Subject: Door surround for our drawout breakers

Hello,

Our low-voltage air circuit breakers are racked in and out with the cubicle door shut. Panel builders cut the door for this, which leaves a raw edge and a gap that only reaches IP30. We need a door escutcheon, a surround that hides the edge and brings the closed door to IP40 (IEC 60529). One type serves the whole breaker range, about 20,000 a year.

The breaker cover is 313 mm wide and 266 mm high. The racking panel, 313 by 42.5 mm, sits centred below it with 19.5 mm between them. Both must stay reachable. The cover slides 56 mm forward through the door during racking. It has some play and may stand 1 mm aside when the door closes over it.

Doors are flat painted steel, 1.5 to 2.5 mm thick, and can hang 0.5 mm out of line with the breaker. They will be prepared to your drawing. The paint is often damaged up to 15 mm from a sawn edge, and that must be covered. The free field on the door is 420 mm square. Please stay within 6 mm in front of the door's outer face and 10 mm behind it, fixings included.

Operators lean on whatever is near the crank. A 30 N push anywhere must not break the surround or leave it bent. It is fitted at about 20 °C, and the door then runs between -5 and 60 °C. It must stay flat on the door.

It should be matt dark grey, meet UL 94 V-0 if it can burn, and need no earth connection of its own. One fitter should manage with hand tools and standard hardware from the panel shop. Spares go by post, so keep it under 220 g. We can pay €5 each, tooling included.

Regards,
Switchgear product management

**Design reasoning**

**What has to be closed, and what has to move**

IP40 means that a 1 mm wire must not get in. There are three ways in: round the breaker cover, round the racking panel, and between the surround and the door. The cover also slides, so its gap needs running clearance. I take 0.5 mm a side, which makes the window 314 x 267 mm and the slot below it 314 x 43.5 mm. Between them remains a bar 18.5 mm high.

The loads are small: a 30 N hand, the clamping force of the fixings, and the growth of the surround against the steel door.

**One cut-out or two**

The obvious door has two openings with a steel strip behind the bar. I want a lip round the openings, so that the cover never meets the raw steel edge. With 3 mm of lip and 2.5 mm of clearance on each side, the strip would be 18.5 - 6 - 5 = 7.5 mm high and over 300 mm long. That is awkward to cut and easy to bend. I therefore ask for a single cut-out of 325 x 340 mm, and the crossbar has to carry itself. The price is that a door already cut with two openings must lose its strip before it takes this frame.

**Material**

The frame's face measures about 40,500 mm². In 1 mm steel that is 40,500 x 1 x 0.00785 = 318 g, over the limit. Aluminium 1.5 mm thick comes to 164 g, but it needs folded edges, a coating and a bond to earth. A flame-retardant PC-ABS of class V-0 insulates, needs no earth and can be coloured through.

Milling it from 9 mm sheet would start with a blank of 364 x 379 x 9 mm, about 1.5 kg, for a part under 220 g. At 20,000 a year and €5 each, I choose injection moulding in one piece, with colour and matt surface straight from the tool.

**Rails 25 mm wide**

The rail must cover 15 mm of damaged paint, 2.5 mm of lip clearance and 3 mm of lip, and still do so if the frame is shifted 1.25 mm on its screws. That adds up to 21.75 mm. The free field would allow about 45 mm, but a 3 mm skin with rails that wide already weighs some 250 g. I settle on 25 mm, which gives an outline of 364 x 379 mm.

A solid plate 5 mm thick would weigh 40,500 x 5 x 0.00118 = 239 g before any lip. So the back is hollowed by 2 mm, leaving a 3 mm face. A 2 mm rim round the outline, a boss behind each screw and a 1.2 mm rib from boss to boss land on the door. Cross ribs 1.6 mm wide tie that rib to the lip and bridge the edge of the cut-out. The ribs are about half the face thickness or less, to keep sink marks off the front.

I leave out a foam gasket. IP40 does not ask for one, and its pressure would lift the rails between screws.

**A crossbar with nothing behind it**

Take 30 N at the middle of the 314 mm span, with the ends free to turn. The moment is 30 x 314 / 4 = 2,355 N mm. A flat bar 3 mm thick would see 2,355 x 6 / (18.5 x 3²) = 85 MPa, beyond what PC-ABS bears. So the lips on both sides of the bar run 4 mm behind the door's face, with a 1.6 mm spine between them. The section is 9 mm deep with a second moment of about 574 mm⁴. The lip tips lie 5.7 mm from its neutral axis, so the stress is 2,355 x 5.7 / 574 = 23 MPa, about half the yield strength.

The lips also receive the cover. Their inner faces flare by 20 degrees, which opens each side by 1.46 mm at the back. With the running gap, the cover has 1.96 mm a side as the door closes over it.

**Ten screws, and room to grow**

Snap hooks would have to grip sheet from 1.5 to 2.5 mm thick, and would give no way to centre the window. Screws do both, and every panel shop has them. An M4 button head on its washer is 3 mm high. Sunk by the same margin as below, it would leave only about 1.65 mm of plastic under it. M3 needs 2.15 mm, so a counterbore 2.5 mm deep hides it and leaves a 2.5 mm seat.

The door is drilled 4.5 mm, which gives each screw 0.75 mm to follow a door that hangs 0.5 mm out. The frame's own holes are 4 mm and the counterbores 8 mm for a 7 mm washer, so the frame has another 0.5 mm each way for growth. The fitter can see when a washer stands in the middle of its recess.

PC-ABS grows about 63 millionths per kelvin more than steel. A corner hole lies 245 mm from the centre, so a 40 K rise moves it 245 x 0.000063 x 40 = 0.62 mm. If the frame slides under its washers, the float covers the first 32 K, and the last 8 K squeezes the rails. With ten screws the longest span is 169.5 mm. The rail section is about 96 mm² with a second moment near 330 mm⁴, and with hinged ends it bows at a strain of π² x 330 / (96 x 169.5²) = 0.0012, or 19 K. With screws only at the corners the span doubles and the figure falls below 5 K, so the intermediate screws are needed.

At 0.2 N m a screw pulls about 0.2 / (0.2 x 0.003) = 333 N. The washer bears on 25.9 mm², which gives 13 MPa. Metal sleeves would relieve the plastic, but they mean 200,000 inserts a year. At this pressure I leave them out to hold the price, and ask for a spring washer behind the door to follow the plastic as it settles. Whether enough clamping force outlasts creep at 60 °C is to be tested.

**What the tool asks for**

The mould parts at the face that lies on the door, where the openings are narrowest. Outer edges and counterbores have 3 degrees of draft toward the front. Pockets, screw holes and the outside of the lip have 1 degree toward the back. Both halves pull straight, without slides.

One sprue in the middle of the window feeds a gate on the top rail and one on the crossbar, so the waste lies in the opening and no gate marks the face. The longest flow, from crossbar to the middle of the lower rail, is about 400 mm, or 135 face thicknesses. The gates are cut flush afterwards, because the cover slides past them.

**Fitting it**

The frame is moulded, cooled flat, trimmed and packed with a sheet that gives the cut-out, drilling and torque. The panel shop supplies ten M3 x 10 button head screws, washers, spring washers and nuts. The fitter hangs the lip in the cut-out, nips up all the screws so that the frame can still be shifted by hand, shuts the door and centres the window on the cover. Then the door is opened again and the screws are tightened from the middle of each rail outward, with a spanner on the nuts.

**Check against the brief**

- **IP40:** missed on a warm door with the cover aside; otherwise to be tested with the wire on a finished door, corners included. The gap is 0.5 mm a side when centred, so it depends on the fitter centring the window. A cover pushed to one side opens the full 1 mm on the other, and at 60 °C the window can grow by up to 157 x 0.000063 x 40 = 0.4 mm a side against the steel, so the warm door is the case to try. Together they open up to 1 + 2 x 0.4 = 1.8 mm on one side. Round the racking panel the warm gap is 0.5 + 0.4 = 0.9 mm a side, too wide once the slot is over 0.1 mm off centre, so both openings need a soft V-0 sealing lip; its section and its hold on the frame have to be worked out, and its drag on the sliding cover has to be tested.
- **56 mm of travel:** only the soft sealing lip will stand in the window, but free sliding is to be tested in the cold: at -5 °C the window closes in by 157 x 0.000063 x 25 = 0.25 mm a side, half the running gap.
- **Cover 1 mm aside:** met by the bare frame when the window is centred, with 1.96 mm a side at the lip's tip. Whether the soft seal folds away without catching the cover is to be tested by closing the door.
- **Door 0.5 mm out of line:** met with 0.75 mm. Only 0.25 mm is then left for drilling and shrinkage errors; anything more eats into the float for growth.
- **Damaged paint:** met; 19.5 mm covered when centred, 18.25 mm at full shift, against 15 mm of damage.
- **Free field:** met, 364 x 379 mm in a field of 420 x 420 mm.
- **Depth:** met at rest, but missed under a 30 N push if the crossbar's ends can turn; 5 mm in front, where 6 mm is allowed. Behind, the lip reaches 4 mm and the screw tips 7 mm, of the 10 mm allowed. Under a 30 N push the crossbar's lip can reach 7.5 to 18 mm back, depending on how firmly its ends are held, so the room behind it is to be tested. Only 10 - 4 = 6 mm of give is allowed, so the crossbar needs steel strips in its grooves, sized to keep within that even with hinged ends and covered so that they need no earth. Their ends must be held from behind, or the bar pushes them back with it and they carry nothing; how to do that without slides in the tool has to be worked out. They must also be free to slide lengthwise, because the plastic outgrows them by 314 x 0.000063 x 40 = 0.8 mm and would bow if glued to them.
- **30 N push:** 23 MPa by calculation; to be tested on a door at 60 °C, where the plastic is weaker. The crossbar is springy: with hinged ends it gives 30 x 314³ / (48 x 2,400 x 574) = 14 mm, with fixed ends a quarter of that, so the gap can open while someone leans on it.
- **-5 to 60 °C, flat:** to be tested. The float alone does not cover the top 8 K. It also helps only if the clamped frame slides before a rail bows, at about 0.0012 x 2,400 x 96 = 276 N, so the friction under the screws has to be worked out.
- **V-0, no earth connection, matt dark grey:** met by the material and the tool surface, provided that the grade bought holds V-0 down to the 1.2 mm ribs and that the covering of the steel strips is V-0 too.
- **One fitter, hand tools, standard hardware:** the hardware is standard, and on a 2.5 mm door the screws keep 10 - 2.5 - 0.5 - 2.5 = 4.5 mm for a spring washer and nut that take about 3.2 mm; fitting alone is to be tested, since the plain nuts must be held from behind and the centring has to survive opening the door.
- **Under 220 g:** to be weighed with the two additions above; the frame alone is 195 g, so together they must stay below 25 g.
- **€5:** not costed. One moulded piece, a tool without slides, no paint and no sleeves serve it; the two additions count against it.

Two flow fronts meet near the middle screw of the lower rail, so that seat should be tried first at full torque.

**An open warm gap and a springy crossbar**

The frame modelled below still has both faults. Both cures hold up its release, since either may change the mould.

design.py (build123d, millimetres) builds the pieces and their assembly, and ends with product, the parts list, where each made piece names the folder of its shop programs. Its other words: bodies: what moves as one, the first standing still; order: each copy with the way it comes from, and how far; stands: false if it is held, hung or bolted down; mounted: what a wall, door or bench holds; part_of: the larger machine; yearly: how many are made in a year; spec: the ratings, loads, sizes and flows of such a product; tools: tool points with their payload.

FILE: design.py
"""Door escutcheon for a drawout air circuit breaker: a moulded frame whose rear lip enters the door's cut-out."""
from build123d import *


# Frame; heights count from its lower edge
WIDTH = 364
HEIGHT = 379
DEPTH = 5
RAIL = 25
SLOT_HEIGHT = 43.5  # for the cradle's racking controls
CROSSBAR = 18.5
CORNER_RADIUS = 1
EDGE_RADIUS = 0.5
FACE_DRAFT = 3  # on the textured edges and in the counterbores

OPENING_WIDTH = WIDTH - 2 * RAIL
WINDOW_BOTTOM = RAIL + SLOT_HEIGHT + CROSSBAR
WINDOW_HEIGHT = HEIGHT - RAIL - WINDOW_BOTTOM  # the breaker's cover slides through it
WINDOW_Y = WINDOW_BOTTOM + (WINDOW_HEIGHT - HEIGHT) / 2
CROSSBAR_Y = WINDOW_BOTTOM - (CROSSBAR + HEIGHT) / 2
SLOT_Y = RAIL + (SLOT_HEIGHT - HEIGHT) / 2

# Screw holes, evenly spaced on the middle lines of the rails, for ISO 7380 M3 screws on ISO 7089 washers (7 across).
# The fitting torque of 0.2 N m leaves 13 MPa under a washer; the limit is 0.6 N m, 39 MPa
COLUMNS = 3
ROWS = 4
HOLE_D = 4  # the frame floats 0.5 each way on its screws, as it grows against the warm steel door
COUNTERBORE_D = 8  # gives the washer the same float
COUNTERBORE_DEPTH = 2.5
SEAT_RADIUS = 0.1

SEAT_Z = DEPTH - COUNTERBORE_DEPTH
SPAN_X = WIDTH - RAIL
SPAN_Y = HEIGHT - RAIL
PITCH_X = SPAN_X / (COLUMNS - 1)
PITCH_Y = SPAN_Y / (ROWS - 1)
HOLES = [
    (column * PITCH_X - SPAN_X / 2, row * PITCH_Y - SPAN_Y / 2)
    for column in range(COLUMNS)
    for row in range(ROWS)
    if column in (0, COLUMNS - 1) or row in (0, ROWS - 1)
]

# Hollow back; its outer rim, bosses and ribs land on the door
WALL = 3
RIM = 2
LONG_RIB_WIDTH = 1.2
CROSS_RIB_WIDTH = 1.6  # carries the lip over the edge of the door's cut-out
BOSS_D = 11
POCKET_RADIUS = 1
ROOT_RADIUS = 0.75
BACK_DRAFT = 1
CROSS_RIBS = 6  # in each rail

HOLLOW_DEPTH = DEPTH - WALL

# Lip round both openings; it lines the cut-out, stiffens the rails and makes the crossbar a channel that carries itself
LIP_HEIGHT = 4  # behind the door's face
LEAD_IN = 20  # degrees of flare, which guide in the breaker's cover from behind
SPINE_WIDTH = 1.6  # rib along the crossbar, as high as the lip

LIP_X = OPENING_WIDTH + 2 * WALL
LIP_Y = HEIGHT - 2 * RAIL + 2 * WALL
GROOVE_WIDTH = (CROSSBAR - 2 * WALL - SPINE_WIDTH) / 2

# The door has one cut-out, with no strip behind the crossbar
LIP_CLEARANCE = 2.5  # room to centre the window on the breaker
DOOR_HOLE_D = 4.5  # takes up the errors of drilling and shrinkage

CUTOUT_WIDTH = LIP_X + 2 * LIP_CLEARANCE
CUTOUT_HEIGHT = LIP_Y + 2 * LIP_CLEARANCE


def openings():
    """The window and the slot where they are narrowest, level with the door's face."""
    with BuildSketch() as outline:
        for middle, height in ((WINDOW_Y, WINDOW_HEIGHT), (SLOT_Y, SLOT_HEIGHT)):
            with Locations((0, middle)):
                RectangleRounded(OPENING_WIDTH, height, CORNER_RADIUS)
    return outline.sketch


def ribs():
    """A rib from boss to boss, with cross ribs that tie it to the lip and to the crossbar's ends."""
    with BuildSketch() as web:
        Rectangle(SPAN_X + LONG_RIB_WIDTH, SPAN_Y + LONG_RIB_WIDTH)
        Rectangle(SPAN_X - LONG_RIB_WIDTH, SPAN_Y - LONG_RIB_WIDTH, mode=Mode.SUBTRACT)
        with GridLocations(SPAN_X / CROSS_RIBS, 0, CROSS_RIBS, 1):
            Rectangle(CROSS_RIB_WIDTH, SPAN_Y)
        with GridLocations(0, SPAN_Y / CROSS_RIBS, 1, CROSS_RIBS):
            Rectangle(SPAN_X, CROSS_RIB_WIDTH)
        with Locations((0, CROSSBAR_Y)):
            Rectangle(SPAN_X, CROSS_RIB_WIDTH)
        with Locations(*HOLES):
            Circle(BOSS_D / 2)
    return web.sketch


def make_frame():
    """Lies face up, centred on its outline; the door's face is z = 0."""
    windows, webs = openings(), ribs()
    with BuildPart() as frame:
        with BuildSketch():
            RectangleRounded(WIDTH, HEIGHT, CORNER_RADIUS)
            add(windows, mode=Mode.SUBTRACT)
        extrude(amount=DEPTH, taper=FACE_DRAFT)
        fillet(frame.edges().group_by(Axis.Z)[-1], EDGE_RADIUS)

        # Lip with its lead-in
        with BuildSketch() as lip:
            RectangleRounded(LIP_X, LIP_Y, CORNER_RADIUS + WALL)
        extrude(amount=-LIP_HEIGHT, taper=BACK_DRAFT)
        extrude(windows, -LIP_HEIGHT, taper=-LEAD_IN, mode=Mode.SUBTRACT)

        # Pockets behind the rails, and a groove on each side of the crossbar's spine
        with BuildSketch() as pockets:
            RectangleRounded(WIDTH - 2 * RIM, HEIGHT - 2 * RIM, POCKET_RADIUS)
            add([lip.sketch, webs], mode=Mode.SUBTRACT)
            fillet(pockets.vertices().filter_by(lambda corner: webs.distance_to(corner) < 0.01), POCKET_RADIUS)
        extrude(amount=HOLLOW_DEPTH, taper=BACK_DRAFT, mode=Mode.SUBTRACT)
        with BuildSketch(Plane.XY.offset(-LIP_HEIGHT)), Locations((0, CROSSBAR_Y)):
            with GridLocations(0, GROOVE_WIDTH + SPINE_WIDTH, 1, 2):
                RectangleRounded(OPENING_WIDTH, GROOVE_WIDTH, POCKET_RADIUS)
        extrude(amount=LIP_HEIGHT + HOLLOW_DEPTH, taper=BACK_DRAFT, mode=Mode.SUBTRACT)
        floors = frame.faces().filter_by(Plane.XY).group_by(Axis.Z)[-2]
        fillet(floors.edges(), ROOT_RADIUS)

        # Counterbores widen toward the face, screw holes toward the back
        with BuildSketch(Plane.XY.offset(SEAT_Z)), Locations(*HOLES):
            Circle(COUNTERBORE_D / 2)
        extrude(amount=COUNTERBORE_DEPTH, taper=-FACE_DRAFT, mode=Mode.SUBTRACT)
        fillet(frame.edges(Select.LAST).group_by(Axis.Z)[0], SEAT_RADIUS)
        with BuildSketch(Plane.XY.offset(SEAT_Z)), Locations(*HOLES):
            Circle(HOLE_D / 2)
        extrude(amount=-SEAT_Z, taper=-BACK_DRAFT, mode=Mode.SUBTRACT)
    return frame.part


if __name__ == "__main__":
    assembly = Compound(children=[
        Location((0, 0, HEIGHT / 2), (90, 0, 0)) * make_frame(),  # Frame-1
    ])

product = {
    "name": "Door escutcheon for a drawout breaker",
    "yearly": 20000,
    "pieces": {"Frame": {"folder": "frame", "material": "PC-ABS V0", "finish": "#3e4044 plastic"}},
    "bodies": {"frame": ["Frame-1"]},
    "order": [{"put": ["Frame-1"]}],
    "stands": False,
    # By the panel builder's ten M3 screws and washers, with spring washers and plain nuts behind the door
    "mounted": ["Frame-1"],
    "part_of": "low-voltage switchboard door",
    "spec": {
        "size": [WIDTH, DEPTH + LIP_HEIGHT, HEIGHT],
        "grams": 195,
        "ip": 40,  # only on its door, with the breaker's cover and the cradle's panel in the openings
        "mates": [
            ["Frame-1", f"door face round one cut-out {CUTOUT_WIDTH:g} wide and {CUTOUT_HEIGHT:g} high"],
            ["Frame-1", f"door drilling, {len(HOLES)} screws on {SPAN_X} x {SPAN_Y}, drilled {DOOR_HOLE_D}"],
            ["Frame-1", "drawout breaker front cover"],
        ],
        # A hand that leans on the crossbar while racking
        "loads": [{"on": "Frame-1", "newtons": 30, "way": [0, 1, 0], "at": [0, -DEPTH, HEIGHT / 2 + CROSSBAR_Y]}],
        # The screws that free it are no pieces of this product
        "swap": {"pull": [0, -1, 0], "grip": "Frame-1", "release": "door screws", "live": False, "tools": True},
        # The highest ratings among the breakers that it serves; the frame itself carries no current
        "volts": 690, "amps": 6300, "hz": 50, "ka": 150, "bil_kv": 12, "watts_lost": 0,
    },
}
